**Kick-off: tracked hydraulic drainage robot**

Municipal flood crews and pump-hire firms need a low crawler that carries a water pump into flooded cellars, underpasses and culverts while people and engine stay on the bank. It is hired out, handled roughly and serviced in depots with hand tools. We plan 100 a year, at a middle price.

**Pumping.** It moves 400 m³/h through 30 m of 200 mm lay-flat hose that ends 1 m above the water, while standing in 0.3 m of water. At no flow it reaches 13 m of head. The water carries sand, silt and rubbish. Openings toward moving pump parts follow ISO 13857.

**Travel.** It drives at 2 km/h or more. It climbs a 30 degree ramp with the crew handling the hoses, and pulls 1,000 N of hose on the level. A burst hose must not let it run away on the ramp. It may ground on one stone (3,300 N with shock) and be winched out by one front point with 2,000 N.

**Oil supply.** The customers' petrol power packs stay on the bank, with the control valves and the emergency stop. They give 80 L/min at 150 bar to the pump or 9 L/min to each track, through 30 m of hose. Couplers are ISO 16028 flat-face, size 19 for the pump and 6.3 for the rest. The oil is VG 46, from 10 °C up.

**Size and handling.** At most 850 mm long, 650 wide and 420 high without hoses, so that it passes cellar doors and low culverts. At most 190 kg. It is lifted in slings, with strength for twice its weight.

**Making.** We are a mid-sized machine builder with turning, milling, sheet-metal work, welding, painting and assembly. Outside suppliers offer castings of all kinds, forgings, mouldings in plastic and rubber, extrusions, gears, heat treatment, grinding and plating.

The designer's answer:

**What the ramp, the hose and the shallow water ask**

I take 160 kg, or 1,570 N, as the working weight. On 30 degrees it pulls back with 785 N. The motors should also cope with 1,000 N of hose on top: 1,785 N over two sprockets of 95.5 mm pitch radius is 85 N m each, before track losses. Grip is the tighter limit. The bare ramp needs a friction coefficient of 0.58, the hose on level ground 0.64. Both at once would need 1.3, so the crew must handle the hoses on a ramp.

400 m³/h runs at 3.5 m/s in the 200 mm hose. With a friction factor of 0.017, 30 m costs 1.6 m, the exit 0.6 m, the outlet's grille about 0.2 m and the lift 1 m, so the pump works against about 3.4 m.

**Laying the pump down between the tracks**

An upright axial pump would keep its intake low, but pump and motor measure 513 mm from hose spigot to motor end, and the limit is 420 high. So the pump lies lengthwise on the centre line, 170 mm up, and discharges rearward. The travel motors sit ahead of it, end to end across the frame with 8 mm between them. That puts the track centres at 202 mm from the middle.

**Drawing from under the belly**

A casing open all round would reach 286 mm up and have 14 mm of water over it in 0.3 m. I close the casing on top and give it one mouth of 134 degrees toward the floor, whose edges lie 125 mm up. A 4 mm vent in the crown lets trapped air out.

The mouth draws from a box between the rails. Its floor is a strainer of 7.94 mm wear plate, flush with the rails' lower edges, 43 mm above ground. It doubles as the skid. Strainer and sloping front screen have 64,500 mm² open, so 400 m³/h enters at 1.7 m/s. Holes are 23 mm square where the blades are 120 mm or more away, and 12 mm square nearer, from 80 mm, as ISO 13857 asks.

**Impeller, shroud and shaft**

A 30 cm³ gear motor at 80 L/min turns at about 2,520 rpm after slip and gives about 64 N m at 150 bar. That suits an axial impeller directly, so there is no gearbox. A jaw coupling rated at 75 N m joins them.

The impeller has five blades in a 142 mm throat round a 56 mm hub. The water passes the throat at 8.3 m/s (0.111 m³/s through 0.0134 m²). Boring the throat in the aluminium casing would save a piece, but sand wear would then scrap the casing. The shroud is therefore a separate stainless bell on four M6 screws. Impeller, bell and outlet are investment-cast in 304, since blades, vanes and the bell's thin flared wall would be slow to cut from solid. The outlet's grille has bars 3 mm wide, laser-cut from 6.35 mm plate of the same steel, and is TIG-welded into the spigot's end. The casing is sand-cast A356 round one core and coated with epoxy powder. At 100 a year it doesn't justify a die-casting die.

At no flow, 1.3 bar on a swept disc of 165 mm pushes the shaft forward with 2.8 kN. A pair of 7205 angular contact bearings takes it. The impeller's key carries 64 N m / 10 mm = 6.4 kN on 30 × 2.5 mm, or 85 MPa. A silicon carbide face seal, an oil chamber and a lip seal keep water from the bearings. A ground collar between the shaft's shoulder and the impeller sets the 0.8 mm tip gap.

**Turning the tracks without a gearbox**

A 15 cm³ gear motor would run at 600 rpm on 9 L/min and need a 9:1 reducer, with another sealed case in the silt. An orbital wheel motor of 125 cm³ turns at about 67 rpm directly. Ten teeth of 60 mm pitch make that 40 m/min, or 2.4 km/h. It gives about 200 N m at 120 bar against the 85 N m, and its own bearings carry the track pull, up to 4 kN, which the maker's load chart must confirm. A counterbalance valve bolted to each motor's port face holds the robot if a hose bursts.

**Wheels that live in silt**

Idlers and the two rollers a side run on ball bearings in oil, behind twin-lip seals on hardened, ground tracks. Sprocket teeth, idler discs and strainer are laser-cut from 450 HB plate.

Each idler slides 42 mm in its rail. 15 mm rearward takes up 30 mm of loop; 27 mm forward frees 54 mm for fitting the track. An M16 bolt at 80 N m clamps it with 25 kN (T/0.2d). With friction of 0.14 on two faces it holds 7 kN, against 4 kN from the track.

**A frame that jigs itself**

A cast hull would need a large pattern for 100 a year. Laser-cut S235 plates with tenons locate each other for welding. The motor seats are bored in loose plates, and a mandrel through both keeps them in line. Side plates of 8 and 16 mm shield the wheels and carry the lifting lugs, whose M8 bolts enter the thicker plate's top edge. They cost mass: 0.072 m² × 24 mm of steel is 13.6 kg a side.

The hood is folded and rolled 1.5 mm sheet, TIG-welded. It slides onto two tapered pins at the nose and takes two screws at the rear.

**Seven oil lines and no wire**

All control stays on the bank, so nothing electrical enters the water. Two DN19 tails serve the pump motor, four DN10 tails the tracks, and one drains all three motor cases. They leave from one bulkhead, whose stays are buttressed by the rails against 1,000 N of hose pull. Inside, clamps guide the travel hoses over the pump. If the drain is left uncoupled, a 3 bar check valve sends the case oil into the pump's return.

**Building and servicing it**

The frame is welded, reamed and painted. Then come rollers and idlers, the pump lowered in as a unit, strainer, travel motors, sprockets and tracks. Outlet and saddle follow from the rear, then hoses, side plates and hood. The outlet draws off after one toggle clamp and four saddle bolts, which gives access to the impeller. Pressed bearings need more than hand tools, so depots must swap idlers, rollers and pump cartridge whole. The pump's oil hoses are uncoupled before the strainer comes off.

**Check against the brief**

- 400 m³/h in 0.3 m of water: to be tested. I estimate 8.1 m of suction head needed and 9.3 m available, without the loss under the belly on a flat floor. Three quarters of the flow pass there, through two gaps of 304 × 43 mm at the ends and two of about 320 × 21 mm over the tracks, which horns and rollers narrow. That makes at least 2.1 m/s, or 0.2 m of head under 0.26 m of water: it may draw air, and then the screen or the belly's clearance must grow. A vortex may force a lower speed and miss the 400.
- 13 m at no flow: estimated without margin, to be tested. The torque, highest there in an axial pump, is to be worked out against 64 N m.
- Sand, silt and rubbish: wear and clogging aren't shown; to be tested in dirty water.
- ISO 13857: met at the intake, at 120 and 80 mm, and at the outlet. With the hose off, the open spigot would let an arm in to the blades, which lie 127 mm inside it. Its welded grille stands 120 mm from them, with openings of at most 30 mm square; its head loss and the rubbish it catches are to be tested.
- Speed: met by calculation, 2.4 km/h.
- Ramp and 1,000 N hose pull: torque met by calculation. At 10 °C, 30 m of DN10 take about 50 bar each way at 9 L/min and leave about 80 N m: enough for the ramp's 37 or the hose's 48 before track losses, though not for the 85 of both at once; that case and the grip are to be tested.
- Burst hose: held by the valves, to be tested. Motor leakage still lets the robot creep, so it is tied off for long runs on a ramp.
- Stone, 3,300 N: estimated below 900 MPa in strainer bars that yield at 1,100; to be tested.
- Winching, 2,000 N: met; the eye is rated at 700 kg.
- Couplers and supply: met. With the drain uncoupled and oil at 10 °C, I estimate 20 bar in the cases against seals for 25, if the tether's return is DN25; to be tested. DN19 would take about 27 bar by itself, so customers must be asked for DN25.
- Size: met, 780 × 585 × 380 mm over towing eyes, bolt heads and hood screws.
- Mass: 160 kg is the design figure, and a count of the pieces comes nearer 169. Both are under 190; the first robot is to be weighed.
- Slings: met by calculation, to be proof-loaded before release. Twice 169 kg is 830 N on each of four lugs, but a stiff frame can hang on two, which then take 1,660 N each. Sling legs of 1 m slant by 19 degrees and add 560 N sideways. Of this, 450 N bends the ear across its plate, 62 mm above the weld: 28 N m on 81 mm of weld 5 mm deep is 83 MPa, and about 95 with the rest of the pull, against a yield of 235. The foot pries each of its two M8 bolts with 2.2 kN, and one of class 8.8 holds 21. Shorter legs would bend the ears more and lean on the hood.
- Price: not costed.

Three habits fall to the crew. They wait half a minute after entering shallow water, so that the casing fills, they keep the vent clear with a wire, with the hood off, and they lift the robot on sling legs of 1 m or more.

design.py (build123d, millimetres) builds the pieces and their assembly, and ends with product, the parts list, where each made piece names the folder of its shop programs. Its other words: bodies: what moves as one, the first standing still; joins: how the copies of a body hold; joints: a tree, each at 0 in the pose drawn; stops: copies that meet at the end of a range; couples: gears, screws, belts and cables; rolls: how it runs on the floor; cables: drawn only; order: each copy with the way it comes from, and how far; show: about six seconds of the product at work; along: threaded on before the wire is fixed; yearly: how many are made in a year; spec: the ratings, loads, sizes and flows of such a product; drives: what moves each axis. Part 1 of 4:

FILE: design.py
"""X points forward, Y to its left, Z up."""

import functools
import math

from build123d import *


# Stock sheet and plate
GAUGE_16 = 1.52
PLATE_6, PLATE_8, PLATE_10, PLATE_16, PLATE_19 = 6.35, 7.94, 9.53, 15.88, 19.05
SIDES = (1, -1)  # left, right
LEAD = 0.5  # lead-in chamfer of spigots, bores and shaft ends
SLIP = 0.04  # clearance of a pilot, taken off the shaft
TIGHT = 0.02  # interference of a bearing's outer ring that turns under its load, and of a coupling hub
SLOT_PLAY = 0.2  # of a laser-cut tenon in its slot
EDGE_BREAK = 0.3  # milled on the cut edges that a hand meets on the flat plates that are too long for the tumbler

# Threads and standard fasteners
PITCH = {5: 0.8, 6: 1, 8: 1.25, 10: 1.5, 12: 1.75, 16: 2}
CLEARANCE = {5: 5.5, 6: 6.6, 8: 9, 10: 11, 12: 13.5, 16: 17.5}
HEX_HEAD = {8: (13, 5.3), 10: (16, 6.4), 12: (18, 7.5), 16: (24, 10)}  # ISO 4017: across flats, height
CAP_HEAD = {5: (8.5, 4), 6: (10, 5), 8: (13, 6), 10: (16, 8)}  # ISO 4762: head, key
BUTTON_HEAD = {5: (9.5, 2.75, 3), 6: (10.5, 3.3, 4)}  # ISO 7380: head, height, key
SUNK_HEAD = (13.44, 4)  # ISO 10642 M6: head, key
WASHER = {8: (8.4, 16, 1.6), 10: (10.5, 20, 2), 12: (13, 24, 2.5), 16: (17, 30, 3)}  # ISO 7089
HEAVY_WASHER = (10.5, 28, 4)  # DIN 6340 M10
SPRING_WASHER = {8: (8.1, 14.8, 2), 12: (12.2, 21.1, 2.5)}  # DIN 127 B, pressed flat
LARGE_WASHER = (6.4, 18, 1.6)  # ISO 7093 M6
THIN_NUT_H = 5  # ISO 4035 M10
KM3, KM5 = (17, 28, 5, 1), (25, 38, 7, 1.5)  # bearing nuts: thread, outside, width, pitch
G18, G38, G34 = (9.73, 0.907), (16.66, 1.337), (26.44, 1.814)  # ISO 228 pipe threads: major diameter, pitch
PLUG_D, PLUG_PITCH, PLUG_L, PLUG_COLLAR, PLUG_HEX = 10, 1, 8, 14, 10  # DIN 910 M10x1
PLUG_SEAL = (10.7, 16, 1.5)
TAPER_PLUG, TAPER_PLUG_L = (8, 1), 8  # DIN 906 M8x1
KEY_B, KEY_L, IMPELLER_KEY_L, KEY_T1, KEY_T2 = 6, 28, 36, 3.5, 2.8  # DIN 6885 A 6 x 6
B6203, B6205, B6005 = (17, 40, 12, 24.4), (25, 52, 15, 33.6), (25, 47, 12, 32)  # bore, outside, width, over the inner ring
SEAL_W, TWIN_SEAL_W = 7, 10  # shaft seals: DIN 3760, and with two opposed lips
ORING_CORD, ORING_GROOVE, ORING_DEPTH = 2.5, 3.3, 2
SHAFT_CLIP = (23.9, 1.3, 1.2)  # DIN 471 25: groove diameter, groove width, thickness
BORE_CLIP = (55, 2.15, 2)  # DIN 472 52

# Rubber track 100 x 60 x 26 links
TRACK_W, TRACK_PITCH, TRACK_LINKS, TRACK_Y = 100, 60, 26, 202
TRACK_IN, TRACK_T, TRACK_RISE = 91, 12, 9  # inner radius round the wheels, carcass, bow of the top run
TREAD_H, TREAD_BAR, TREAD_STEM = 10, 22, 31  # height; the bar's place along and the stem's place across the link
HORN_H, HORN_IN, HORN_OUT = 22, 11.5, 27.5
CORE_D, CORE_R = 20, 94  # the steel cores' driving bars
WINDOW_L, WINDOW_W = 38, 20
TRACK_MARK, TRACK_MARK_PITCH, TRACK_SEAM = (1, 0.6), 5, (0.6, 0.3)  # three moulded grooves in the edge at each bar, and the mould's seam: width, depth
TEETH = 10
PITCH_R = TEETH * TRACK_PITCH / (2 * math.pi)
WHEELBASE = (TRACK_LINKS - TEETH) * TRACK_PITCH / 2
AXLE_Z = TRACK_IN + TRACK_T + TREAD_H
SPROCKET_X = 232
IDLER_X = SPROCKET_X - WHEELBASE

# Side plates, nameplates and lifting lugs
SIDE_Y, SIDE_L, SIDE_BOTTOM, SIDE_TOP = 256, 580, 48, 198
SIDE_TOP_R, SIDE_BOTTOM_R, SIDE_CHAMFER = 75, 64, 1.5
DIP_Z, DIP_FLOOR, DIP_MOUTH, DIP_R = 180, 236, 270, 14
SIDE_FACE = SIDE_Y + PLATE_8 + PLATE_16
PORTHOLE_X, PORTHOLE_Z, PORTHOLE_D, PORTHOLE_TIP = 226, 112, 56, 186
SIDE_BOLT_PITCH, SIDE_BOLT_Z, POST_AT = 90, 162, (103, 62)
DECK_BOLTS = [(k * SIDE_BOLT_PITCH, SIDE_BOLT_Z) for k in (-1, 0, 1)]
SIDE_BOLTS = [*DECK_BOLTS, POST_AT]
NAMEPLATE_L, NAMEPLATE_H, NAMEPLATE_SCREWS = 280, 70, (-129, 129)
LUG_X, LUG_W, LUG_EYE_Z, LUG_R, LUG_HOLE = 190, 81, 266, 22, 26
LUG_WAIST_Z, LUG_KNEE_Z, LUG_FOOT_W, LUG_BOLT_PITCH, LUG_BEVEL = 246, 213, 26, 50, 5
LUG_BOLTS = [end * LUG_X + k * LUG_BOLT_PITCH / 2 for end in (1, -1) for k in (1, -1)]
LUG_BOLT_Y, LUG_TAP_DEPTH = SIDE_FACE - PLATE_16 / 2, 18

# Welded frame
FRAME_BOTTOM, FRAME_TOP, FRAME_FRONT = 43, 178, 323
MOTOR_PLATE_Y = 97
MOTOR_FACE_Y = MOTOR_PLATE_Y + PLATE_16
TAB_Y, TAB_TOP = 54, 228
FRONT_BOLT_Y, FRONT_BOLT_Z = 74, (62, 162)
EYE_Z = sum(FRONT_BOLT_Z) / 2
CENTRE_PLATE_X = FRAME_FRONT - 2 * PLATE_16
CENTRE_NOTCH = [(34, FRAME_TOP), (22, 148)]  # half outline of the upper notch
CENTRE_ARCH = [(47, FRAME_BOTTOM), (31, 99)]  # half outline of the lower one
CENTRE_HOLES, CENTRE_HOLE_D = [(side * 40, z) for side in SIDES for z in (140, 170)], 5
RAIL_Y = 136  # outer face
RAIL_IN = RAIL_Y - PLATE_10
CROSS_X, CROSS_TOP, CROSS_TOP_W = 123, 228, 240
CROSS_WINDOW, DRIVER_HOLE_D = (170, 100), 11
RAIL_END_X, RAIL_TOP, RAIL_HEEL_X, REAR_BOTTOM = -302, 181, -200, 64  # the frame's underside rises toward the rear
END_PLATE_Y, END_PLATE_EAR_Y, END_PLATE_EAR_H = (120, 149), 160, 32  # the outlet's flange passes between the two end plates
SADDLE_X, SADDLE_BOLT_Y, SADDLE_BOLT_Z, SADDLE_NOTCH_Y, SADDLE_NOTCH_H = RAIL_END_X - 2 * PLATE_10, 141, (80, 160), 134, 24
DECK_Z, DECK_TAP_DEPTH, DECK_R, DECK_RAMP = SIDE_BOLT_Z - PLATE_19 / 2, 24, 12, 4
POST_X, POST_BEAM_H, POST_LEG_W, POST_FOOT_Z, POST_ARCH_R = POST_AT[0] - PLATE_19 / 2, 25, 22, 50, 30
CROSS_TENONS, DECK_TENONS = [(60, 85), (158, FRAME_TOP)], [(-80, -40), (40, 80)]  # tenons locate the plates for welding: from, to
POST_TENON, PUMP_TENON, END_TENON, STAY_TENON = (DECK_Z - POST_BEAM_H, DECK_Z - 10), (125, 150), (92, 110), (200, 220)
STAY_Y, STAY_TOP, BUTTRESS_L, BUTTRESS_TOP = (124, 148), 298, 60, 280
GUARD_ROOT_Y, GUARD_TIP_Y, GUARD_TOP = (126, 139), (152, 162), 279  # the saddle's two guards

# Travel drive: orbital wheel motor with a 1:10 taper shaft
MOTOR_FLANGE, MOTOR_FLANGE_T, MOTOR_BOLT_SQUARE = 122, 37, 90
MOTOR_PILOT, MOTOR_BODY_D, MOTOR_END_Y, MOTOR_PORT_FLAT = 100, 94, 4, 42
MOTOR_NOSE_D, MOTOR_NOSE_Y = 82, 168
MOTOR_SCALLOP = (96, 7, 14)  # cast into the outer edge of each side of the flange: chord, depth, width
RIVET, RIVET_Y, RIVET_PITCH = (2.5, 6, 4.4, 1.6), 127, 34  # two ISO 8746 pins in one side of the flange: shank, length, head, height
MOTOR_PORT_Y, MOTOR_PORT_D, MOTOR_DRAIN_Y = (66, 88), 8, 14
VALVE_Y, VALVE_FOOT, VALVE_BODY, VALVE_PORT_PITCH = sum(MOTOR_PORT_Y) / 2, (42, 38, 26), (44, 86, 37), 54
VALVE_H, VALVE_SCREW_X, VALVE_SINK, VALVE_TAP_DEPTH = VALVE_FOOT[2] + VALVE_BODY[2], 14, 6, 16
VALVE_PORTS = [k * VALVE_PORT_PITCH / 2 for k in (-1, 1)]
VALVE_SCREWS = [(u * VALVE_SCREW_X, y - VALVE_Y) for u in SIDES for y in MOTOR_PORT_Y]
MOTOR_BOLTS = [(u * MOTOR_BOLT_SQUARE / 2, v * MOTOR_BOLT_SQUARE / 2) for u in SIDES for v in SIDES]
TAPER_D, TAPER, TAPER_Y, TAPER_L = 35, 0.1, 174, 36
STUB_D, STUB_PITCH, STUB_END_Y = 20, 1.5, 242
HUB_L, HUB_D, HUB_FLANGE_D, HUB_FLANGE_T, HUB_PCD, WHEEL_SCREWS = 38, 60, 130, 15, 108, 6
HUB_SEAT = TRACK_Y - PLATE_16 / 2 - TAPER_Y
HUB_WASHER = (21, 46, 4)
CASTLE_AF, CASTLE_BODY, CASTLE_H, CASTLE_CROWN, CASTLE_SLOT = 30, 16, 22, 28, 4.5  # DIN 935 M20x1.5
CASTLE_Y = TAPER_Y + HUB_L + HUB_WASHER[2]
SPLIT_PIN_D, SPLIT_PIN_Y = 4, CASTLE_Y + CASTLE_BODY + 2.5
SPROCKET_TIP_R, GULLET_PLAY, GULLET_MOUTH = 98, 0.2, 40

# Idler and tensioner
IDLER_D = 2 * CORE_R - CORE_D
IDLER_HUB_Y, IDLER_HUB_L, IDLER_HUB_D, IDLER_FLANGE_D, IDLER_FLANGE_T, IDLER_PCD = 167, 80, 68, 104, 12, 86
IDLER_SEAT = TRACK_Y - PLATE_19 / 2 - IDLER_HUB_Y
IDLER_BEARING_Y, IDLER_WEB_D, IDLER_SEAL_BORE = (179, 212), 46, 58
IDLER_BEARING_END = IDLER_BEARING_Y[1] + B6205[2]
IDLER_SEAL_D, IDLER_SHOULDER_D, IDLER_AXLE_END, IDLER_GUIDE_L, IDLER_TAP_DEPTH = 35, 31, 231, 7, 26
CAP_L, CAP_SKIRT, CAP_PLUG_X = 13, 5, 11
SLIDER_T, SLIDER_H, SLIDER_REAR, SLIDER_FRONT = 25, 66, 29, 26
TONGUE_W, TONGUE_H, TENSION_PLAY = 34, 8, 0.4  # the tongue is lower than the thinnest rail, so the clamp bolt always squeezes the rail between slider and keeper
KEEPER_D, KEEPER_Y = 58, RAIL_IN - PLATE_10
TENSION_TRAVEL = (-15, 27)  # takes up 30 mm of loop, or frees the 50 mm that the horns need to pass over the wheels
TENSION_D, TENSION_OFFSET, TENSION_THREAD_L = 10, 10.5, 22
TENSION_RISE, LOCK_X, LOCK_L = 21, -18, 8
TENSION_Y, TENSION_Z = RAIL_Y + TENSION_OFFSET, AXLE_Z + TENSION_RISE  # a straight key reaches the screw beside the track

# Bottom rollers
ROLLER_X, ROLLER_D, ROLLER_W = (36, -68), 100, 90
ROLLER_Z = AXLE_Z - TRACK_IN + ROLLER_D / 2
ROLLER_WAIST_D, ROLLER_WAIST_W, ROLLER_SEAT, ROLLER_BORE, ROLLER_SEAL_BORE = 52, 58, 23, 34, 47
ROLLER_Y = TRACK_Y - ROLLER_W / 2
SPACER_L, SPACER_BORE, SPACER_LAND = ROLLER_W - 2 * ROLLER_SEAT + 0.2, 17.5, (32, 4)  # longer than the roller's web, so the nut's force passes by the balls; its lands: diameter, width
ROLLER_BEARING_Y = (ROLLER_Y + ROLLER_SEAT - B6203[2], ROLLER_Y + ROLLER_SEAT + SPACER_L)
AXLE_D, AXLE_SHOULDER_D, AXLE_PILOT_L, AXLE_TAP_DEPTH = 25, 23, 6, 24
AXLE_THREAD_Y, AXLE_END_D, AXLE_END_Y = (245, SIDE_Y - 2), 15, SIDE_Y + 6  # the end floats in the side plate, 2 clear each way for a frame that is welded to 1
COLLAR_Y = ROLLER_BEARING_Y[1] + B6203[2]
COLLAR_L, COLLAR_ORING_Y, COLLAR_LEAD = 12, 241, 0.8

# Pump; stations along X
PUMP_Z = 170
OUTLET_END, JOINT_X, OUTLET_PILOT_L = -395, -282, 10
GRILLE_BAR, GRILLE_PITCH = 3, 32  # openings of 29, and 29.5 at the spigot's wall
OUTLET_BORE, OUTLET_D, OUTLET_NOSE_D, RIDGE_ROOT_D = 190, 200, 195, 197  # spigot for 200 mm (8 in) lay-flat hose
RIDGE_PITCH, RIDGE_W, RIDGES = 11, 5, 3
V_FLANGE_D, V_NECK_D, V_TIP, V_ROOT, V_NECK_L = 230, 220, 4, 6, 14
PRY_ANGLES, PRY_NOTCH = (30, 150, 270), (7, 14, 2)  # a screwdriver lifts the outlet off its O-ring here
VANES, VANE_T, VANE_X, VANE_TIP_X = 6, 3, (-302, -293), -318  # the vanes begin 25 behind the blades, so what the strainer passes can't wedge between them
CAST_FILLET, CAST_DRAFT = 1.5, 1.3
VANE_HUB_D, VANE_HUB_X, DOME_D, DOME_H, NUT_ROOM_D, NUT_ROOM_L = 52, -274, 32, 8, 36, 19
BAND_T, BAND_W, LATCH_ANGLE, LATCH_PINS, LEVER_TIP = 0.8, 24, 53, (-24, 22), 42  # the lever opens 100 degrees before it meets a hose tail
WAIST_D, BELL_X, BELL_R, BELL_FLANGE_X, BELL_FLANGE_T = 148, -229, 50, -206, 5  # the bell flares rearward from its waist
THROAT_D, MOUTH_R, OUTLET_PILOT_D, BELL_PILOT = 142, 12, 208, (3, 4)  # the bell's pilot: wall, length
EAR_PCD, EAR_R, EAR_T = 246, 9, 10  # the bell's screws lie outside its V flange, where a straight key reaches them
CASING_D, CASING_REAR, CASING_FRONT, CASING_WALL = 232, BELL_FLANGE_X + BELL_FLANGE_T, -6, 16
CASING_COLLAR, CASING_BORE, CARTRIDGE_D = (238, 12), 218, 130
INTAKE_X, INTAKE_ANGLE, INTAKE_RIM_D = (-174, CASING_FRONT - CASING_WALL), 134, 168  # the mouth faces the floor and runs out through the front wall; its edges lie at z = 125
VENT_D, VENT_X = 4, -160  # lets the air out of the casing's crown as the robot goes under, so that the impeller floods
MOUNT_PCD, MOUNT_ANGLES, PUMP_PLATE_Z, PUMP_YOKE_D = 188, (15, 165, 195, 345), (118, 212), 180
DIAGONALS = (45, 135, 225, 315)  # the pump's rings of four screws
LINER_T, LINER_ANGLE = 3, 150
IMPELLER_X, IMPELLER_L, IMPELLER_HUB_D, TIP_GAP = -268, 44, 56, 0.8
BLADES, BLADE_SPAN, BLADE_Z, BLADE_CAMBER, BLADE_FLARE = 5, 40, (5, 39), 1.5, 1.5
BLADE_T, BLADE_EDGE = (15, 5), 0.44  # along the axis, at root and tip
THRUST_COLLAR = (20.1, 42, 3)
SHAFT_D, SHAFT_END_D, SHAFT_COLLAR_D = 25, 20, 31
SHAFT_SEAT_D = SHAFT_D + 0.015  # the upper limit of 25 k6, under the bearings, whose inner rings turn under their load
SHAFT_X, SHAFT_NUT_D, SHAFT_LEAD = (-291, -44), 16, 0.8
CARRIER_X, CARRIER_L, CARRIER_SPIGOT, CARRIER_PCD, CARRIER_FLANGE_T, SEAL_ROOM_D = -222, 52, 9, 71, 8, 47
FACE_SEAL = (43, 25, 40, 8)  # EN 12756, 25 mm: rotor diameter and length, seat diameter and length
POD_X, POD_FRONT, POD_D, POD_FLANGE_D, POD_FLANGE_T, OIL_ROOM_L = CARRIER_X + CARRIER_L, -78, 88, CARTRIDGE_D - 1, 18, 22
LIP_SEAL_D, LIP_SEAL_X, OIL_PLUG_X, OIL_PLUG_FLAT = 40, POD_X + OIL_ROOM_L, POD_X + 16, 42
RADIAL_X, THRUST_X = -138, -116
LOCKNUT_X = THRUST_X + 2 * B6205[2]
THRUST_SEAT_END = LOCKNUT_X - 2  # the nut's thread runs out under the last ring
THRUST_PLAY = 0.1  # between the thrust bearings and the adapter's spigot, so that the adapter seats on the pod
COUPLING_X, COUPLING_D, COUPLING_HUB, COUPLING_GAP, SPIDER = -77, 55, (40, 30), 18, (27, 14)  # jaw coupling size 24; hub: diameter, length; spider: bore, width
COUPLING_END = COUPLING_X + 2 * COUPLING_HUB[1] + COUPLING_GAP
PUMP_MOTOR_X, PUMP_MOTOR_PILOT, PUMP_MOTOR_PCD = 14, (80, 7), 109  # ISO 3019-2 flange 80 A2
PUMP_MOTOR_L, PUMP_MOTOR_BODY, PUMP_MOTOR_FLANGE_T, PUMP_MOTOR_SHAFT_L = 95, (90, 86), 13, 44
PUMP_PORT_X, PUMP_DRAIN_X = 62, 40  # from the motor's face
ADAPTER_SINK, ADAPTER_SINK_D, ADAPTER_WALL, ADAPTER_BORE = 8, 14, 12, 44
ADAPTER_FLANGE_D, ADAPTER_PCD, ADAPTER_ORING_X = 160, 146, CASING_FRONT - CASING_WALL / 2
BATH_PLUGS = [(2, 67.5, ADAPTER_FLANGE_D), (-50, 270, POD_FLANGE_D)]  # fill and drain of the bearings' oil bath: x, angle, diameter
KEY_X = {"impeller": -246, "shaft": -61, "motor": -27.5}

# Intake box between the rails: the strainer is its floor and the robot's skid; the screen, two ledges and two cheeks close it round the pump
STRAINER_X, STRAINER_HALF, STRAINER_TOP = (-188, CROSS_X + PLATE_10 - 1), RAIL_Y + 5, FRAME_BOTTOM + PLATE_8
MESH, MESH_COLUMNS, MESH_WEB, MESH_R = 23, 9, 4, 3  # 30 across the corners, and the blades pass a ball of 38; 120 or more from the blades, as ISO 13857 asks
FINE_MESH, FINE_COLUMNS, FINE_ROWS = 12, 15, 3  # nearer the blades, 80 or more from them
MESH_FRONT, STRAINER_ROWS, STRAINER_SCREW_X, STRAINER_TAP_DEPTH = CROSS_X - 5, 9, (-165, -32, 101), 14
FINE_FRONT = MESH_FRONT - STRAINER_ROWS * (MESH + MESH_WEB)
SCREEN_AT, SCREEN_SLOPE, SCREEN_ROWS, SCREEN_TENON = (CASING_FRONT + PLATE_10, PUMP_PLATE_Z[0] + 1), 27, 4, (65, 95)  # it falls from the pump plate to the cross plate, under the motor
SCREEN_NOTCH = [(72, 0), (62, 20), (26, 20), (20, 40)]  # half outline round the flanges of adapter and motor
LEDGE_Z, LEDGE_Y, LEDGE_TENON = 127, 112.5, (-95, -65)
CHEEK_X, CHEEK_Y, CHEEK_GAP, CHEEK_TENON = STRAINER_X[0] + 1, 36, (2, 0.5), (62, 82)  # its gaps to the casing and to the strainer

# Hood
HOOD_T, HOOD_BEND, HOOD_GAP = GAUGE_16, 2, 0.1
HOOD_CROWN, HOOD_CROWN_R = (-223, 376), 2130  # underside of the rolled top
HOOD_RAKE = 1.1  # crease and skirt rise toward the nose
CREASE, UNDERCUT, SKIRT_Z, HOOD_LEAN = (242, 289), (218, 256), 240, 23  # y and z at x = 0; lean of the upper sides
NOSE_X, NOSE_Z, NOSE_LEAN, NOSE_CORNER, CHIN_X = 351, 195, 10, 511, (273, 322)  # the corner facets lie on x + y = NOSE_CORNER
SHOULDER_X, NOTCH, SHOULDER_TIP_X, SKIRT_END_X = -187, (-146, 331), -192, -146
TAIL_X, TAIL_HALF, TAIL_Z, TAIL_LEAN, TAIL_KNEE_Z, TAIL_HEEL_X, TAIL_WEB_X = -367, 130, 308, 30, 316, -323, -213
GUSSET_Y = 86
RECESS_FRONT, RECESS_SLOPE, RECESS_HALF, RECESS_BACK_X, RECESS_BACK_LEAN = (341, 259), 13.4, 100, 148, 23
OVAL_AT, OVAL, OVAL_HOLES, OVAL_TILT = (135, 244), (21, 10.5), (15.5, 6.3), 27
OVAL_SLIT, OVAL_BRIDGE, OVAL_HOLE_D, OVAL_STEP = 1.2, 2.5, 2.4, 5.2
HOOD_SCREW_X, HOOD_SCREW_Y = -165, 90
HOOD_PIN_Z, HOOD_PIN_D, HOOD_PIN_SHANK, HOOD_PIN_L, HOOD_PIN_CONE = 212, 10, (8, 14), 23, (2, 14)  # shank and cone: diameter, length
GROMMET = (14, 18, 1.5)  # hole, flange, lip
BRACKET_X, BRACKET_Z, BRACKET_W, BRACKET_LEDGE = 328, (197, TAB_TOP + 1), 190, 40

# Oil lines
BULKHEAD_X, BULKHEAD_BOTTOM, BULKHEAD_TOP_HALF, BULKHEAD_ARCH, BULKHEAD_LIP, BULKHEAD_BEND = -180, 250, 122, 124, 14, 9
BULKHEAD_REAR, STAY_FRONT = BULKHEAD_X - PLATE_6, BULKHEAD_X + PLATE_10
BULKHEAD_BOLTS = [(side * sum(STAY_Y) / 2, z) for side in SIDES for z in (262, 286)]
PORT_PITCH = 37.5
HOSE = {  # thread, spanner size, thread in the nut, nut, ferrule diameter and length, hose outside and bore, height at the bulkhead, lock nut, the union's long end
    "small": dict(thread=G38, af=22, reach=9.5, nut=14, ferrule=22, grip=34, od=18, dn=9.5, z=314, lock=4.5, long=46),
    "large": dict(thread=G34, af=32, reach=11.5, nut=16, ferrule=30, grip=40, od=26, dn=19, z=342, lock=5.5, long=44),
    "pump": dict(thread=G34, af=32, reach=11.5, nut=16, ferrule=28, grip=36, od=24, dn=16),
}
HOSE_NECK, UNION_HEX, UNION_SHORT, STUD_L = 5, 8, 20, 12
TAILS = [  # left to right: size, coupler half, straight lead, bend radius, droop, straight run, swing to the left
    ("small", "socket", 19, 165, 55, 103, 3), ("large", "plug", 22, 240, 17, 152, 8), ("small", "plug", 27, 215, 47, 79, 9), ("small", "plug", 42, 240, 49, 42, 8),
    ("small", "socket", 42, 220, 47, 64, -7), ("large", "socket", 22, 200, 35, 112, -1), ("small", "plug", 19, 200, 39, 116, 5),
]
PORTS = [((3 - k) * PORT_PITCH, tail[0]) for k, tail in enumerate(TAILS)]
ELBOW_RISE, ELBOW_LEG, PUMP_ELBOW_LEG, PUMP_ELBOW_LEAN = 24, 24, 36, 22
CLAMP_H, CLAMP_W, CLAMP_L = 14, 20, 82
CLAMP_X, LINE_Z = CROSS_X + PLATE_10 / 2, CROSS_TOP + CLAMP_H
BLOCK_L, BLOCK_W, BLOCK_BELOW, BLOCK_ABOVE, BLOCK_SCREW_Y, BLOCK_SCREW_Z = 30, 56, 38, 18, 18, -27
BLOCK_X, BLOCK_GALLERY, BLOCK_RISER, BLOCK_TAP_DEPTH, OUTLET_TAP_DEPTH, PLUG_TAP_DEPTH = CROSS_X + PLATE_10, 6, 7, 11, 15, 8
DRAIN_OD, DRAIN_END_L, DRAIN_STUD, DRAIN_RISE = 9, 28, 8, 14
RELIEF_L, RELIEF_DROOP, TEE_RUN = 42, 20, 20  # the relief valve's hose dips under the travel lines to the return tee
SMALL_BEND, PUMP_BEND, DRAIN_BEND = 90, 104, 32  # radii of the inner hoses' middle lines


def sin(angle):
    return math.sin(math.radians(angle))


def cos(angle):
    return math.cos(math.radians(angle))


def tan(angle):
    return math.tan(math.radians(angle))


def on_circle(d, angles):
    """Points on a pitch circle: at the given angles, or so many evenly spaced."""
    angles = [k * 360 / angles for k in range(angles)] if isinstance(angles, int) else angles
    return [(d / 2 * cos(a), d / 2 * sin(a)) for a in angles]


def outline(*corners):
    """A face through the corners (u, v), or (u, v, r) where a corner is rounded."""
    with BuildSketch(mode=Mode.PRIVATE) as face:
        area = sum(a[0] * b[1] - a[1] * b[0] for a, b in zip(corners, corners[1:] + corners[:1]))
        Polygon(*[c[:2] for c in (corners if area > 0 else corners[::-1])], align=None)
        for u, v, r in (c for c in corners if len(c) == 3):
            fillet(face.vertices().sort_by_distance((u, v, 0))[0], r)
    return face.sketch


def symmetric(*half):
    """An outline from its half at u > 0."""
    return outline(*half, *[(-u, *rest) for u, *rest in half[::-1]])


def tenon(u, v):
    """A rectangle over the spans u and v."""
    return outline((u[0], v[0]), (u[1], v[0]), (u[1], v[1]), (u[0], v[1]))


def mortise(u, v, play=SLOT_PLAY):
    """The slot for a tenon of that section."""
    return tenon(*[(min(span) - play / 2, max(span) + play / 2) for span in (u, v)])


def turned(*corners):
    """The half section of a round piece about Z, through the corners (diameter, z), or (diameter, z, c) where a corner is chamfered."""
    points = [Vector(c[0] / 2, c[1]) for c in corners]
    cut = []
    for k, (corner, p) in enumerate(zip(corners, points)):
        beside = (points[k - 1], points[(k + 1) % len(points)])
        cut += [p + (q - p).normalized() * corner[2] for q in beside] if len(corner) == 3 else [p]
    return Plane.XZ * outline(*[(p.X, p.Y) for p in cut])


def groove(d, z, root, width):
    """The four corners of a groove that starts at z, for turned()."""
    return [(d, z), (root, z), (root, z + width), (d, z + width)]


def oring_groove(d, z, bore):
    """A groove about z in a spigot of diameter d, for an O-ring that seals in the bore."""
    return groove(d, z - ORING_GROOVE / 2, bore - 2 * ORING_DEPTH, ORING_GROOVE)


def tap_drill(d, pitch=None):
    """The stock drill for a thread: in tenths to 13, then in halves."""
    core = d - (pitch or PITCH[d])
    return round(2 * core) / 2 if core > 13 else round(core + (0.001 if core < 10 else -0.001), 1)


def drilled_depth(d, depth, pitch=None):
    return depth + 3 * (pitch or PITCH[d])


def tapped(d, depth, pitch=None):
    """The room of a blind tapped hole, from z = 0 downward."""
    core, floor = tap_drill(d, pitch), drilled_depth(d, depth, pitch)
    with BuildPart(mode=Mode.PRIVATE) as room:
        revolve(turned((0, 0), (d, 0), (d, -depth), (core, -depth), (core, -floor), (0, -floor - core / 2 / tan(59))), Axis.Z)
    return room.part


def hexagon(af, z0, z1):
    """A hexagon with its corners turned off at 30 degrees."""
    across = af / cos(30) + 0.02
    slope = (across - af) / 2 * tan(30)
    with BuildPart(mode=Mode.PRIVATE) as part:
        with BuildSketch(Plane.XY.offset(z0)):
            RegularPolygon(af / 2, 6, major_radius=False)
        extrude(amount=z1 - z0)
        revolve(turned((0, z0), (af - 0.2, z0), (across, z0 + slope), (across, z1 - slope), (af - 0.2, z1), (0, z1)), Axis.Z, mode=Mode.INTERSECT)
    return part.part


def facing(at, way, x_dir=None):
    """A place whose Z points that way."""
    return Location(Plane(origin=at, z_dir=way, x_dir=x_dir))


def outward(side, x, y, z):
    """A place on the left (1) or right (-1) whose Z points outward and whose Y points up."""
    return facing((x, side * y, z), (0, side, 0), (-side, 0, 0))


def inward(side, x, y, z):
    return facing((x, side * y, z), (0, -side, 0), (side, 0, 0))


def radial(d, angle, z):
    """A place on a round of diameter d about Z, whose Z points away from the axis."""
    return facing((d / 2 * cos(angle), d / 2 * sin(angle), z), (cos(angle), sin(angle), 0))


def lengthwise(side, y, t):
    """The place of a plate drawn in X and Z that reaches from y outward."""
    return Location(Plane.XZ.offset(-y - t if side > 0 else y))


def crosswise(x, y=0, z=0):
    """A place whose Z points forward, X to the left and Y up."""
    return facing((x, y, z), (1, 0, 0), (0, 1, 0))


def rearward(x, y, z):
    return facing((x, y, z), (-1, 0, 0), (0, -1, 0))


def in_pump(x):
    return crosswise(x, 0, PUMP_Z)


def pair(plane, t):
    """The places of a flat plate on the left and of the same plate, turned over, on the right."""
    origin, x_dir, z_dir = (Vector(v.X, -v.Y, v.Z) for v in (plane.origin, plane.x_dir, plane.z_dir))
    return [Location(plane), facing(origin + z_dir * t, -z_dir, x_dir)]


# ---------------------------------------------------------------- hood: TIG-welded panels, ground flush

def crown_z(x):
    return HOOD_CROWN[1] - HOOD_CROWN_R + math.sqrt(HOOD_CROWN_R ** 2 - (x - HOOD_CROWN[0]) ** 2)


def raked(x, z):
    """The point at x on the raked line that has height z at x = 0."""
    return x, z + x * tan(HOOD_RAKE)


def nose_x(z):
    return NOSE_X - (z - NOSE_Z) * tan(NOSE_LEAN)


def tail_x(z):
    return TAIL_X + (crown_z(TAIL_X) - z) * tan(TAIL_LEAN)


def tail_y(z):
    return TAIL_HALF + (HOOD_CROWN[1] - z) * tan(HOOD_LEAN)


@functools.cache
def hood_form():
    """The hood as one solid. Each panel is a sheet laid on its faces."""
    low, high, far, r = 150, 400, 500, HOOD_BEND
    tip = raked(SHOULDER_TIP_X, CREASE[1])
    slope = (SHOULDER_X - NOTCH[0]) / (crown_z(SHOULDER_X) - NOTCH[1])
    with BuildPart() as tail:
        side_view = outline((tail_x(high), high), (tail_x(TAIL_KNEE_Z), TAIL_KNEE_Z), (TAIL_HEEL_X, TAIL_Z), (TAIL_WEB_X, TAIL_Z), tip, (0, TAIL_Z), (0, high))
        extrude(Plane.XZ * side_view, amount=far, both=True)
        extrude(Plane.YZ * symmetric((tail_y(low), low), (tail_y(high), high)), amount=far, both=True, mode=Mode.INTERSECT)
    with BuildPart() as recess:
        floor = Plane((RECESS_FRONT[0], 0, RECESS_FRONT[1]), x_dir=(0, 1, 0), z_dir=(cos(RECESS_SLOPE), 0, -sin(RECESS_SLOPE)))
        extrude(floor * symmetric((RECESS_HALF, 0, r), (RECESS_HALF + 60, 60)), amount=far / 2, both=True)
        split(bisect_by=RECESS_BACK, keep=Keep.TOP)
    with BuildPart() as form:
        extrude(Plane.XZ * outline((-far, low), (nose_x(low), low), (nose_x(high), high), (-far, high)), amount=far / 2, both=True)
        for side in SIDES:
            split(bisect_by=Plane((NOSE_CORNER, 0, 0), z_dir=(1, side, 0)), keep=Keep.BOTTOM)
        fillet([e for e in form.edges() if e.center().X > CHIN_X[1] and low + 1 < e.center().Z < high - 1], r)
        section = symmetric((UNDERCUT[0], low), (*UNDERCUT, r), (*CREASE, r + HOOD_T), (CREASE[0] - (high - CREASE[1]) * tan(HOOD_LEAN), high))
        extrude(Plane((0, 0, 0), x_dir=(0, 1, 0), z_dir=(cos(HOOD_RAKE), 0, sin(HOOD_RAKE))) * section, amount=far, both=True, mode=Mode.INTERSECT)
        side_view = outline((NOTCH[0] + slope * (high - NOTCH[1]), high), (*NOTCH, r + HOOD_T), tip, raked(SKIRT_END_X, SKIRT_Z), raked(CHIN_X[0], SKIRT_Z), (CHIN_X[1], NOSE_Z), (far, NOSE_Z), (far, high))
        extrude(Plane.XZ * side_view, amount=far, both=True, mode=Mode.INTERSECT)
        add(tail.part)
        with Locations((HOOD_CROWN[0], 0, HOOD_CROWN[1] - HOOD_CROWN_R)):
            Cylinder(HOOD_CROWN_R, 2 * far, rotation=(90, 0, 0), mode=Mode.INTERSECT)
        add(recess.part, mode=Mode.SUBTRACT)
    return form.part


def hood_skin(test):
    """The faces of the hood's form whose centre and normal pass the test, as one shell."""
    return Shell([f for f in hood_form().faces() if test(f.center(), f.normal_at())])


RECESS_BACK = Plane((RECESS_BACK_X, 0, RECESS_FRONT[1] + (RECESS_FRONT[0] - RECESS_BACK_X) * tan(RECESS_SLOPE)), x_dir=(0, 1, 0), z_dir=(cos(RECESS_BACK_LEAN), 0, sin(RECESS_BACK_LEAN)))
TAIL_SIDE = Plane((0, TAIL_HALF, HOOD_CROWN[1]), x_dir=(1, 0, 0), z_dir=(0, -cos(HOOD_LEAN), -sin(HOOD_LEAN)))
TAIL_END = Plane((TAIL_X - HOOD_GAP, 0, crown_z(TAIL_X)), x_dir=(0, -1, 0), z_dir=(-cos(TAIL_LEAN), 0, -sin(TAIL_LEAN)))
SHOULDER_GAP = 0.5
HOOD_SLOPE = math.degrees(math.asin((HOOD_SCREW_X - HOOD_CROWN[0]) / HOOD_CROWN_R))
HOOD_SEAT = Plane((HOOD_SCREW_X, 0, crown_z(HOOD_SCREW_X) + HOOD_GAP), x_dir=(cos(HOOD_SLOPE), 0, -sin(HOOD_SLOPE)), z_dir=(sin(HOOD_SLOPE), 0, cos(HOOD_SLOPE)))


def make_hood_top():
    with BuildPart() as top:
        add(Solid.thicken(hood_skin(lambda c, n: n.Z > 0.98 and c.Z > NOTCH[1]), HOOD_T))
        with Locations(*[Location(HOOD_SEAT) * Pos(0, side * HOOD_SCREW_Y, -HOOD_GAP) for side in SIDES]):
            Hole(CLEARANCE[6] / 2)
    return top.part


def make_hood_side_left():
    with BuildPart() as panel:
        add(Solid.thicken(hood_skin(lambda c, n: c.Y > 200 and n.Y > 0.75), -HOOD_T))
    return panel.part


def make_hood_side_right():
    with BuildPart() as panel:
        add(mirror(make_hood_side_left(), Plane.XZ, mode=Mode.PRIVATE))
    return panel.part


def make_hood_nose():
    with BuildSketch() as oval:  # a slit ring on four bridges round seventeen holes
        Ellipse(OVAL[0] + OVAL_SLIT / 2, OVAL[1] + OVAL_SLIT / 2)
        Ellipse(OVAL[0] - OVAL_SLIT / 2, OVAL[1] - OVAL_SLIT / 2, mode=Mode.SUBTRACT)
        Rectangle(3 * OVAL[0], OVAL_BRIDGE, mode=Mode.SUBTRACT)
        Rectangle(OVAL_BRIDGE, 3 * OVAL[1], mode=Mode.SUBTRACT)
        ring = Edge.make_ellipse(*OVAL_HOLES)
        with Locations(*[ring @ (k / 12) for k in range(12)], *[(k * OVAL_STEP, 0) for k in range(-2, 3)]):
            Circle(OVAL_HOLE_D / 2)
    face = Plane((nose_x(OVAL_AT[1]), 0, OVAL_AT[1]), x_dir=(0, 1, 0), z_dir=(cos(NOSE_LEAN), 0, sin(NOSE_LEAN)))
    with BuildPart() as nose:
        add(Solid.thicken(hood_skin(lambda c, n: c.X > CHIN_X[0] and n.X > 0.6), HOOD_T))
        for side in SIDES:
            extrude(face * Pos(side * OVAL_AT[0], 0) * Rot(0, 0, 90 - side * OVAL_TILT) * oval.sketch, amount=2 * HOOD_T, both=True, mode=Mode.SUBTRACT)
    return nose.part


def make_hood_tray():
    with BuildPart() as tray:
        add(Solid.thicken(hood_skin(lambda c, n: c.X > RECESS_BACK_X and abs(c.Y) < RECESS_HALF + 40 and n.Z > 0.6 and c.Z < NOTCH[1]), -HOOD_T))
    return tray.part


def make_hood_tray_wall():
    with BuildPart() as wall:
        extrude(RECESS_BACK.to_local_coords(hood_skin(lambda c, n: n.dot(RECESS_BACK.z_dir) > 0.999 and c.X < RECESS_BACK_X).face()), amount=HOOD_T, dir=(0, 0, -1))
    return wall.part


def make_hood_shoulder_left():
    with BuildPart() as shoulder:
        add(Solid.thicken(hood_skin(lambda c, n: n.X < -0.6 and c.Y > TAIL_HALF and c.X > TAIL_WEB_X and c.Z > CREASE[1]), HOOD_T))
    return shoulder.part


def make_hood_shoulder_right():
    with BuildPart() as shoulder:
        add(mirror(make_hood_shoulder_left(), Plane.XZ, mode=Mode.PRIVATE))
    return shoulder.part


def make_hood_tail_side():
    with BuildPart() as panel:
        extrude(TAIL_SIDE.to_local_coords(hood_skin(lambda c, n: n.Y > 0.75 and c.X < SHOULDER_X).face()), amount=HOOD_T, dir=(0, 0, 1))
    return panel.part


def make_hood_gusset():
    drop, top = (crown_z(TAIL_X) - TAIL_KNEE_Z) / cos(TAIL_LEAN), tail_y(crown_z(TAIL_X))
    with BuildPart() as gusset:
        extrude(outline((-GUSSET_Y, 1), (-top, 1), (-tail_y(TAIL_KNEE_Z), -drop), (2 - tail_y(TAIL_KNEE_Z), -drop), (-GUSSET_Y, -2)), amount=HOOD_T)
    return gusset.part


def make_hood_bracket():  # its ledge rests on the front tabs, at the height at which it slides onto their two pins
    (low, ledge), t, r = BRACKET_Z, HOOD_T, HOOD_BEND
    reach = nose_x(low + t) - BRACKET_X
    with BuildPart() as bracket:
        section = outline((0, low, r + t), (reach, low), (reach, low + t), (t, low + t, r), (t, ledge + t, r + t), (-BRACKET_LEDGE, ledge + t), (-BRACKET_LEDGE, ledge), (0, ledge, r))
        extrude(Plane.XZ * section, amount=BRACKET_W / 2, both=True)
        with Locations(*[crosswise(0, side * FRONT_BOLT_Y, HOOD_PIN_Z) for side in SIDES]):
            Hole(GROMMET[0] / 2)
    return bracket.part


def make_hood_pin():  # z = 0 on the tab's face; its cone finds the grommet from 4 mm aside
    (d, length), (tip, cone) = HOOD_PIN_SHANK, HOOD_PIN_CONE
    with BuildPart() as pin:
        revolve(turned((0, -length), (d - SLIP, -length, LEAD), (d - SLIP, 0), (HOOD_PIN_D, 0), (HOOD_PIN_D, HOOD_PIN_L - cone), (tip, HOOD_PIN_L), (0, HOOD_PIN_L)), Axis.Z)
    return pin.part


# ---------------------------------------------------------------- side plates and lugs

def side_plate_sketch():
    with BuildSketch(mode=Mode.PRIVATE) as sketch:
        add(symmetric((SIDE_L / 2, SIDE_BOTTOM, SIDE_BOTTOM_R), (SIDE_L / 2, SIDE_TOP, SIDE_TOP_R), (DIP_MOUTH / 2, SIDE_TOP, DIP_R), (DIP_FLOOR / 2, DIP_Z, DIP_R)))
        for end in SIDES:
            with Locations((end * PORTHOLE_X, PORTHOLE_Z)):
                Circle(PORTHOLE_D / 2, mode=Mode.SUBTRACT)
            add(outline((end * PORTHOLE_TIP, PORTHOLE_Z, 2), (end * PORTHOLE_X, PORTHOLE_Z + 24), (end * PORTHOLE_X, PORTHOLE_Z - 24)), mode=Mode.SUBTRACT)
    return sketch.sketch


def make_outer_plate():
    with BuildPart() as plate:
        extrude(side_plate_sketch(), amount=PLATE_16)
        chamfer(plate.edges().group_by(Axis.Z)[0] + plate.edges().group_by(Axis.Z)[-1], SIDE_CHAMFER)
        with Locations(*SIDE_BOLTS):
            Hole(CLEARANCE[12] / 2)
        with Locations(*[(x, PORTHOLE_Z) for x in NAMEPLATE_SCREWS]):
            Hole(5 / 2)
        with Locations(*[facing((x, SIDE_TOP, PLATE_16 / 2), (0, 1, 0)) for x in LUG_BOLTS]):
            add(tapped(8, LUG_TAP_DEPTH), mode=Mode.SUBTRACT)
    return plate.part


def make_inner_plate():
    with BuildPart() as plate:
        extrude(side_plate_sketch(), amount=PLATE_8)
        with Locations(*SIDE_BOLTS):
            Hole(CLEARANCE[12] / 2)
        with Locations(*[(x, ROLLER_Z) for x in ROLLER_X]):  # takes the outer ends of the roller axles
            Hole(AXLE_END_D / 2 + 0.2)
    return plate.part


def make_nameplate():
    with BuildPart() as plate:
        with BuildSketch():
            Ellipse(NAMEPLATE_L / 2, NAMEPLATE_H / 2)
            with Locations(*[(x, 0) for x in NAMEPLATE_SCREWS]):
                Circle(CLEARANCE[5] / 2, mode=Mode.SUBTRACT)
        extrude(amount=GAUGE_16)
    return plate.part


def lug_ear_sketch():
    base = SIDE_TOP + PLATE_6
    with BuildSketch(mode=Mode.PRIVATE) as sketch:
        with BuildLine():
            Polyline((0, 0), (LUG_W / 2, 0), (LUG_W / 2, LUG_KNEE_Z - base))
            TangentArc((LUG_R, LUG_WAIST_Z + 10 - base), (LUG_W / 2, LUG_KNEE_Z - base), tangent=(0, -1))
            Line((LUG_R, LUG_WAIST_Z + 10 - base), (LUG_R, LUG_EYE_Z - base))
            CenterArc((0, LUG_EYE_Z - base), LUG_R, 0, 90)
            mirror(about=Plane.YZ)
        make_face()
        with Locations((0, LUG_EYE_Z - base)):
            Circle(LUG_HOLE / 2, mode=Mode.SUBTRACT)
    return sketch.sketch


def make_lug_ear():  # welded to its foot, which is too short for the brake
    with BuildPart() as ear:
        extrude(lug_ear_sketch(), amount=PLATE_6)
        # a single-bevel butt weld fills this groove from the inboard side, so no bead lies under the bolts' washers
        extrude(Plane.YZ * outline((0, 0), (LUG_BEVEL, 0), (0, LUG_BEVEL)), amount=LUG_W, both=True, mode=Mode.SUBTRACT)
    return ear.part

def make_lug_foot():
    with BuildPart() as foot:
        extrude(symmetric((LUG_W / 2, 0), (LUG_W / 2, LUG_FOOT_W, 10)), amount=PLATE_6)
        with Locations(*[(k * LUG_BOLT_PITCH / 2, LUG_BOLT_Y - SIDE_Y) for k in SIDES]):
            Hole(CLEARANCE[8] / 2)
    return foot.part


# ---------------------------------------------------------------- rubber track

def track_line(r):
    """The loop at radius r from the wheels' axes, from under the sprocket rearward; its top run bows up."""
    half = WHEELBASE / 2
    bow = (half ** 2 + TRACK_RISE ** 2) / (2 * TRACK_RISE)
    lean = math.degrees(math.asin(half / bow))
    x, y = half + r * sin(lean), r * cos(lean)
    with BuildLine(mode=Mode.PRIVATE) as line:
        Line((half, -r), (-half, -r))
        ThreePointArc((-half, -r), (-half - r, 0), (-x, y))
        ThreePointArc((-x, y), (0, r + TRACK_RISE), (x, y))
        ThreePointArc((x, y), (half + r, 0), (half, -r))
    return line.edges()


def track_place(link):
    """The place on the carcass's inner face so many links on from under the sprocket: X along the loop, Z out of it."""
    cords, inner = track_line(PITCH_R), track_line(TRACK_IN)
    along = link % TRACK_LINKS / TRACK_LINKS * sum(e.length for e in cords)
    for cord, edge in zip(cords, inner):
        if along <= cord.length:
            way = edge % (along / cord.length)
            return facing(edge @ (along / cord.length), (-way.Y, way.X, 0), way)
        along -= cord.length


def frustum(base, top, z0, z1):
    """A block that tapers from the rectangle (x0, x1, y0, y1) at z0 to another at z1."""
    ends = [Pos(0, 0, z) * outline((x0, y0), (x1, y0), (x1, y1), (x0, y1)) for (x0, x1, y0, y1), z in ((base, z0), (top, z1))]
    return loft(ends, ruled=True, mode=Mode.PRIVATE)


def make_track():
    root, tip, edge = TRACK_T - 2, TRACK_T + TREAD_H, TRACK_W / 2
    with BuildPart() as tread:  # a T-shaped block, with its bar on x = 0
        add(frustum((-10, 10, WINDOW_W / 2 + 1, edge - 0.2), (-3.5, 3.5, 17, edge - 4), root, tip))
        add(frustum((-TREAD_BAR - 7, 0, TREAD_STEM - 11, TREAD_STEM + 11), (-TREAD_BAR + 2, 0, TREAD_STEM - 3, TREAD_STEM + 3), root - 2.5, tip - 1.5))
    with BuildPart() as core:  # a steel core with its two guide horns
        for side in SIDES:
            add(frustum((-12, 12, side * HORN_IN, side * HORN_OUT), (-4, 4, side * (HORN_IN + 1.5), side * (HORN_IN + 8)), 1, -HORN_H))
        with Locations((0, 0, CORE_R - TRACK_IN)):
            Cylinder(CORE_D / 2, 2 * HORN_IN + 4, rotation=(90, 0, 0))
        split(bisect_by=Plane.XY.offset(1), keep=Keep.BOTTOM)
    with BuildPart() as window:  # a sprocket pocket under a slit skin
        add(frustum((-WINDOW_L / 2 + 2, WINDOW_L / 2 - 2, -WINDOW_W / 2, WINDOW_W / 2), (-WINDOW_L / 2 + 2, WINDOW_L / 2 - 2, -WINDOW_W / 2, WINDOW_W / 2), -4, TRACK_T - 4.4))
        with Locations((0, 0, TRACK_T)):
            Box(WINDOW_L - 4, WINDOW_W, 5)
            for angle in (-25, 25):
                Box(24, 2, 12, rotation=(0, 0, angle))
    with BuildPart() as marks:
        with Locations((0, edge, TRACK_T / 2)), GridLocations(TRACK_MARK_PITCH, 0, 3, 1):
            Box(TRACK_MARK[0], 2 * TRACK_MARK[1], TRACK_T - 5)
    with BuildPart() as seams:
        with BuildSketch(*[Plane.XY.offset(side * edge) for side in SIDES]):
            make_face(track_line(TRACK_IN + (TRACK_T + TRACK_SEAM[0]) / 2))
            make_face(track_line(TRACK_IN + (TRACK_T - TRACK_SEAM[0]) / 2), mode=Mode.SUBTRACT)
        extrude(amount=TRACK_SEAM[1], both=True)
    links, bar = range(TRACK_LINKS), TREAD_BAR / TRACK_PITCH
    bars = [track_place(k + side * bar) * Rot(0, 0, 90 - 90 * side) for k in links for side in SIDES]
    with BuildPart() as track:
        with BuildSketch():
            make_face(track_line(TRACK_IN + TRACK_T))
            make_face(track_line(TRACK_IN), mode=Mode.SUBTRACT)
        extrude(amount=edge, both=True)
        add([track_place(k) * window.part for k in links], mode=Mode.SUBTRACT)
        add([track_place(k + 0.5) * core.part for k in links])
        add([place * tread.part for place in bars])
        add([seams.part, *[place * marks.part for place in bars]], mode=Mode.SUBTRACT)
    return track.part


# ---------------------------------------------------------------- frame: MIG-welded plate

def make_motor_plate():
    rear = CROSS_X + PLATE_10
    with BuildPart() as plate:
        with BuildSketch():
            add(outline((rear, FRAME_BOTTOM), (FRAME_FRONT, FRAME_BOTTOM, 3), (FRAME_FRONT, FRAME_TOP, 3), (rear, FRAME_TOP)))
            add([tenon((CROSS_X, rear), z) for z in CROSS_TENONS])
        extrude(amount=PLATE_16)
        with Locations((SPROCKET_X, AXLE_Z)):
            Hole(MOTOR_PILOT / 2)
            with Locations(*MOTOR_BOLTS):
                Hole(12 / 2)
    return plate.part


def make_front_tab():
    width, middle = MOTOR_PLATE_Y - TAB_Y, FRONT_BOLT_Y - TAB_Y
    with BuildPart() as tab:
        extrude(outline((0, FRAME_BOTTOM, 3), (width, FRAME_BOTTOM), (width, TAB_TOP, 10), (0, TAB_TOP, 10)), amount=PLATE_16)
        with Locations(*[(middle, z) for z in FRONT_BOLT_Z]):
            Hole(CLEARANCE[16] / 2)
        with Locations((middle, EYE_Z)):
            Hole(16 / 2)
        with Locations((middle, HOOD_PIN_Z)):
            Hole(HOOD_PIN_SHANK[0] / 2)
    return tab.part


def make_centre_plate():
    half = MOTOR_PLATE_Y - 3
    with BuildPart() as plate:
        extrude(symmetric((*CENTRE_ARCH[1], 9), (*CENTRE_ARCH[0], 12), (half, FRAME_BOTTOM, 4), (half, FRAME_TOP, 4), (*CENTRE_NOTCH[0], 8), (*CENTRE_NOTCH[1], 12)), amount=PLATE_16)
        with Locations(*[(side * FRONT_BOLT_Y, z) for side in SIDES for z in FRONT_BOLT_Z]):
            Hole(16 / 2)
        with Locations(*[(side * FRONT_BOLT_Y, EYE_Z) for side in SIDES]):  # room for the eyes' shanks
            Hole(CLEARANCE[16] / 2)
        with Locations(*CENTRE_HOLES):
            Hole(CENTRE_HOLE_D / 2)
    return plate.part


CLAMP_SCREWS = [side * VALVE_Y for side in SIDES]
CLAMP_TAP_DEPTH = 15


def make_cross_plate():
    key_y, key_z = on_circle(MOUNT_PCD, MOUNT_ANGLES)[0]
    with BuildPart() as plate:
        with BuildSketch():
            add(symmetric((RAIL_Y + 10, STRAINER_TOP, 3), (RAIL_Y + 10, FRAME_TOP, 3), (CROSS_TOP_W / 2, CROSS_TOP, 3)))
            with Locations((0, AXLE_Z + 5)):  # lets water through from the front
                RectangleRounded(*CROSS_WINDOW, 25, mode=Mode.SUBTRACT)
            with Locations(*[(side * key_y, PUMP_Z + key_z) for side in SIDES]):  # a long key passes to the pump's upper bolts here
                Circle(DRIVER_HOLE_D / 2, mode=Mode.SUBTRACT)
            with Locations((0, PUMP_Z - key_z)):  # and to the lower ones through two notches in the window
                SlotCenterToCenter(2 * key_y, DRIVER_HOLE_D, mode=Mode.SUBTRACT)
            for inner, outer in ((MOTOR_PLATE_Y, MOTOR_FACE_Y), (RAIL_IN, RAIL_Y)):
                add([mortise((side * inner, side * outer), z) for side in SIDES for z in CROSS_TENONS], mode=Mode.SUBTRACT)
        extrude(amount=PLATE_10)
        with Locations(*[(side * BLOCK_SCREW_Y, LINE_Z + BLOCK_SCREW_Z) for side in SIDES]):
            Hole(6 / 2)
        with Locations(*[facing((y, CROSS_TOP, PLATE_10 / 2), (0, 1, 0)) for y in CLAMP_SCREWS]):
            add(tapped(6, CLAMP_TAP_DEPTH), mode=Mode.SUBTRACT)
    return plate.part


AXLE_SEATS = [(x, ROLLER_Z) for x in ROLLER_X]


def make_rail():
    with BuildPart() as rail:
        with BuildSketch():
            buttress = [(STAY_FRONT + BUTTRESS_L, RAIL_TOP, 12), (STAY_FRONT + PLATE_10, BUTTRESS_TOP, 4), (STAY_FRONT, BUTTRESS_TOP), (STAY_FRONT, RAIL_TOP)]  # takes the hoses' drag from the stay
            seat = [(STRAINER_X[0] - 1, FRAME_BOTTOM), (STRAINER_X[0] - 1, STRAINER_TOP), (CROSS_X, STRAINER_TOP)]  # the strainer lies flush in it and bears on the rail's edge
            add(outline((RAIL_END_X, REAR_BOTTOM), (RAIL_HEEL_X, FRAME_BOTTOM, 50), *seat, (CROSS_X, RAIL_TOP), *buttress, (RAIL_END_X, RAIL_TOP)))
            add([*[tenon((CROSS_X, CROSS_X + PLATE_10), z) for z in CROSS_TENONS], tenon((RAIL_END_X - PLATE_10, RAIL_END_X), END_TENON), tenon((BULKHEAD_X, STAY_FRONT), STAY_TENON)])
            add([*[mortise(x, (DECK_Z, DECK_Z + PLATE_19)) for x in DECK_TENONS], mortise((POST_X, POST_X + PLATE_19), POST_TENON), mortise((CASING_FRONT, CASING_FRONT + PLATE_10), PUMP_TENON)], mode=Mode.SUBTRACT)
            add([Pos(SCREEN_AT) * Rot(0, 0, -SCREEN_SLOPE) * mortise(SCREEN_TENON, (0, PLATE_8)), mortise(LEDGE_TENON, (LEDGE_Z, LEDGE_Z + PLATE_8)), mortise((CHEEK_X, CHEEK_X + PLATE_8), CHEEK_TENON)], mode=Mode.SUBTRACT)
            guide = (TONGUE_W + TENSION_PLAY) / 2  # the slider's tongue runs in this slot
            add(mortise((IDLER_X + TENSION_TRAVEL[0] - SLIDER_REAR, IDLER_X + TENSION_TRAVEL[1] + SLIDER_FRONT), (AXLE_Z - guide, AXLE_Z + guide), play=0.1), mode=Mode.SUBTRACT)
        extrude(amount=PLATE_10)
        with Locations(*AXLE_SEATS):
            Hole(B6203[0] / 2)
        with Locations(*[facing((x, STRAINER_TOP, PLATE_10 / 2), (0, -1, 0)) for x in STRAINER_SCREW_X]):
            add(tapped(6, STRAINER_TAP_DEPTH), mode=Mode.SUBTRACT)
    return rail.part


def deck_sketch():
    with BuildSketch(mode=Mode.PRIVATE) as sketch:
        add(symmetric((CROSS_X, 0), (CROSS_X, SIDE_Y - RAIL_Y, DECK_R)))
        add([tenon(x, (-PLATE_10, 0)) for x in DECK_TENONS])
    return sketch.sketch


def make_deck():
    width, t, ramp = SIDE_Y - RAIL_Y, PLATE_19, DECK_RAMP
    with BuildPart() as deck:
        extrude(deck_sketch(), amount=t)
        # the horns of a slack top run ride up these ramps and slide on the deck
        extrude(Plane.XZ * symmetric((CROSS_X, 0), (CROSS_X, t - ramp), (CROSS_X - ramp, t)), amount=width, both=True, mode=Mode.INTERSECT)
        with Locations(*[facing((x, width, t / 2), (0, 1, 0)) for x, _ in DECK_BOLTS]):
            add(tapped(12, DECK_TAP_DEPTH), mode=Mode.SUBTRACT)
    return deck.part


def make_post():  # arches over the track's horns and comes down outside them to the side plate's lower bolt
    leg, beam = SIDE_Y - POST_LEG_W, DECK_Z - POST_BEAM_H
    with BuildPart() as post:
        with BuildSketch():
            add(outline((RAIL_Y, DECK_Z), (RAIL_Y, beam), (leg, beam, POST_ARCH_R), (leg, POST_FOOT_Z, 3), (SIDE_Y, POST_FOOT_Z), (SIDE_Y, DECK_Z)))
            add(tenon((RAIL_IN, RAIL_Y), POST_TENON))
        extrude(amount=PLATE_19)
        with Locations(facing((SIDE_Y, POST_AT[1], PLATE_19 / 2), (1, 0, 0))):
            Hole(12 / 2, POST_LEG_W)
    return post.part


def make_pump_plate():  # its notch seats the motor adapter's flange while the pump is bolted on, and the water passes under its yoke
    (low, top), notch = PUMP_PLATE_Z, ADAPTER_FLANGE_D + SLOT_PLAY
    with BuildPart() as plate:
        with BuildSketch() as sketch:
            with Locations((0, PUMP_Z)):
                Circle(PUMP_YOKE_D / 2)
            split(bisect_by=Plane.ZX.offset(PUMP_Z), keep=Keep.BOTTOM)
            add(symmetric((RAIL_IN, low), (RAIL_IN, RAIL_TOP), (RAIL_IN - 15, top, 8)))
            fillet(sketch.vertices().filter_by_position(Axis.Y, low - 1, low + 1).filter_by_position(Axis.X, -notch / 2, notch / 2), 8)
            add([tenon((side * RAIL_IN, side * RAIL_Y), PUMP_TENON) for side in SIDES])
            with Locations((0, PUMP_Z + notch / 2)):
                SlotCenterToCenter(notch, notch, rotation=90, mode=Mode.SUBTRACT)
            add(symmetric((notch / 2, top - 8), (notch / 2 + 3, top)), mode=Mode.SUBTRACT)
            with Locations(*[(y, PUMP_Z + z) for y, z in on_circle(MOUNT_PCD, MOUNT_ANGLES)]):
                Circle(CLEARANCE[10] / 2, mode=Mode.SUBTRACT)
        extrude(amount=PLATE_10)
    return plate.part


def make_end_plate():  # anchors the tension screw and the saddle
    (inner, outer), ear = END_PLATE_Y, END_PLATE_EAR_H / 2
    with BuildPart() as plate:
        with BuildSketch():
            add(outline((inner, REAR_BOTTOM, 3), (outer, REAR_BOTTOM, 5), (outer, TENSION_Z - ear, 4), (END_PLATE_EAR_Y, TENSION_Z - ear, 6), (END_PLATE_EAR_Y, TENSION_Z + ear, 6), (outer, TENSION_Z + ear, 4), (outer, RAIL_TOP, 6), (inner, RAIL_TOP, 3)))
            add(mortise((inner, RAIL_Y), END_TENON), mode=Mode.SUBTRACT)
            with Locations((TENSION_Y, TENSION_Z)):
                Circle(CLEARANCE[TENSION_D] / 2, mode=Mode.SUBTRACT)
        extrude(amount=PLATE_10)
        with Locations(*[(SADDLE_BOLT_Y, z) for z in SADDLE_BOLT_Z]):
            Hole(8 / 2)
    return plate.part
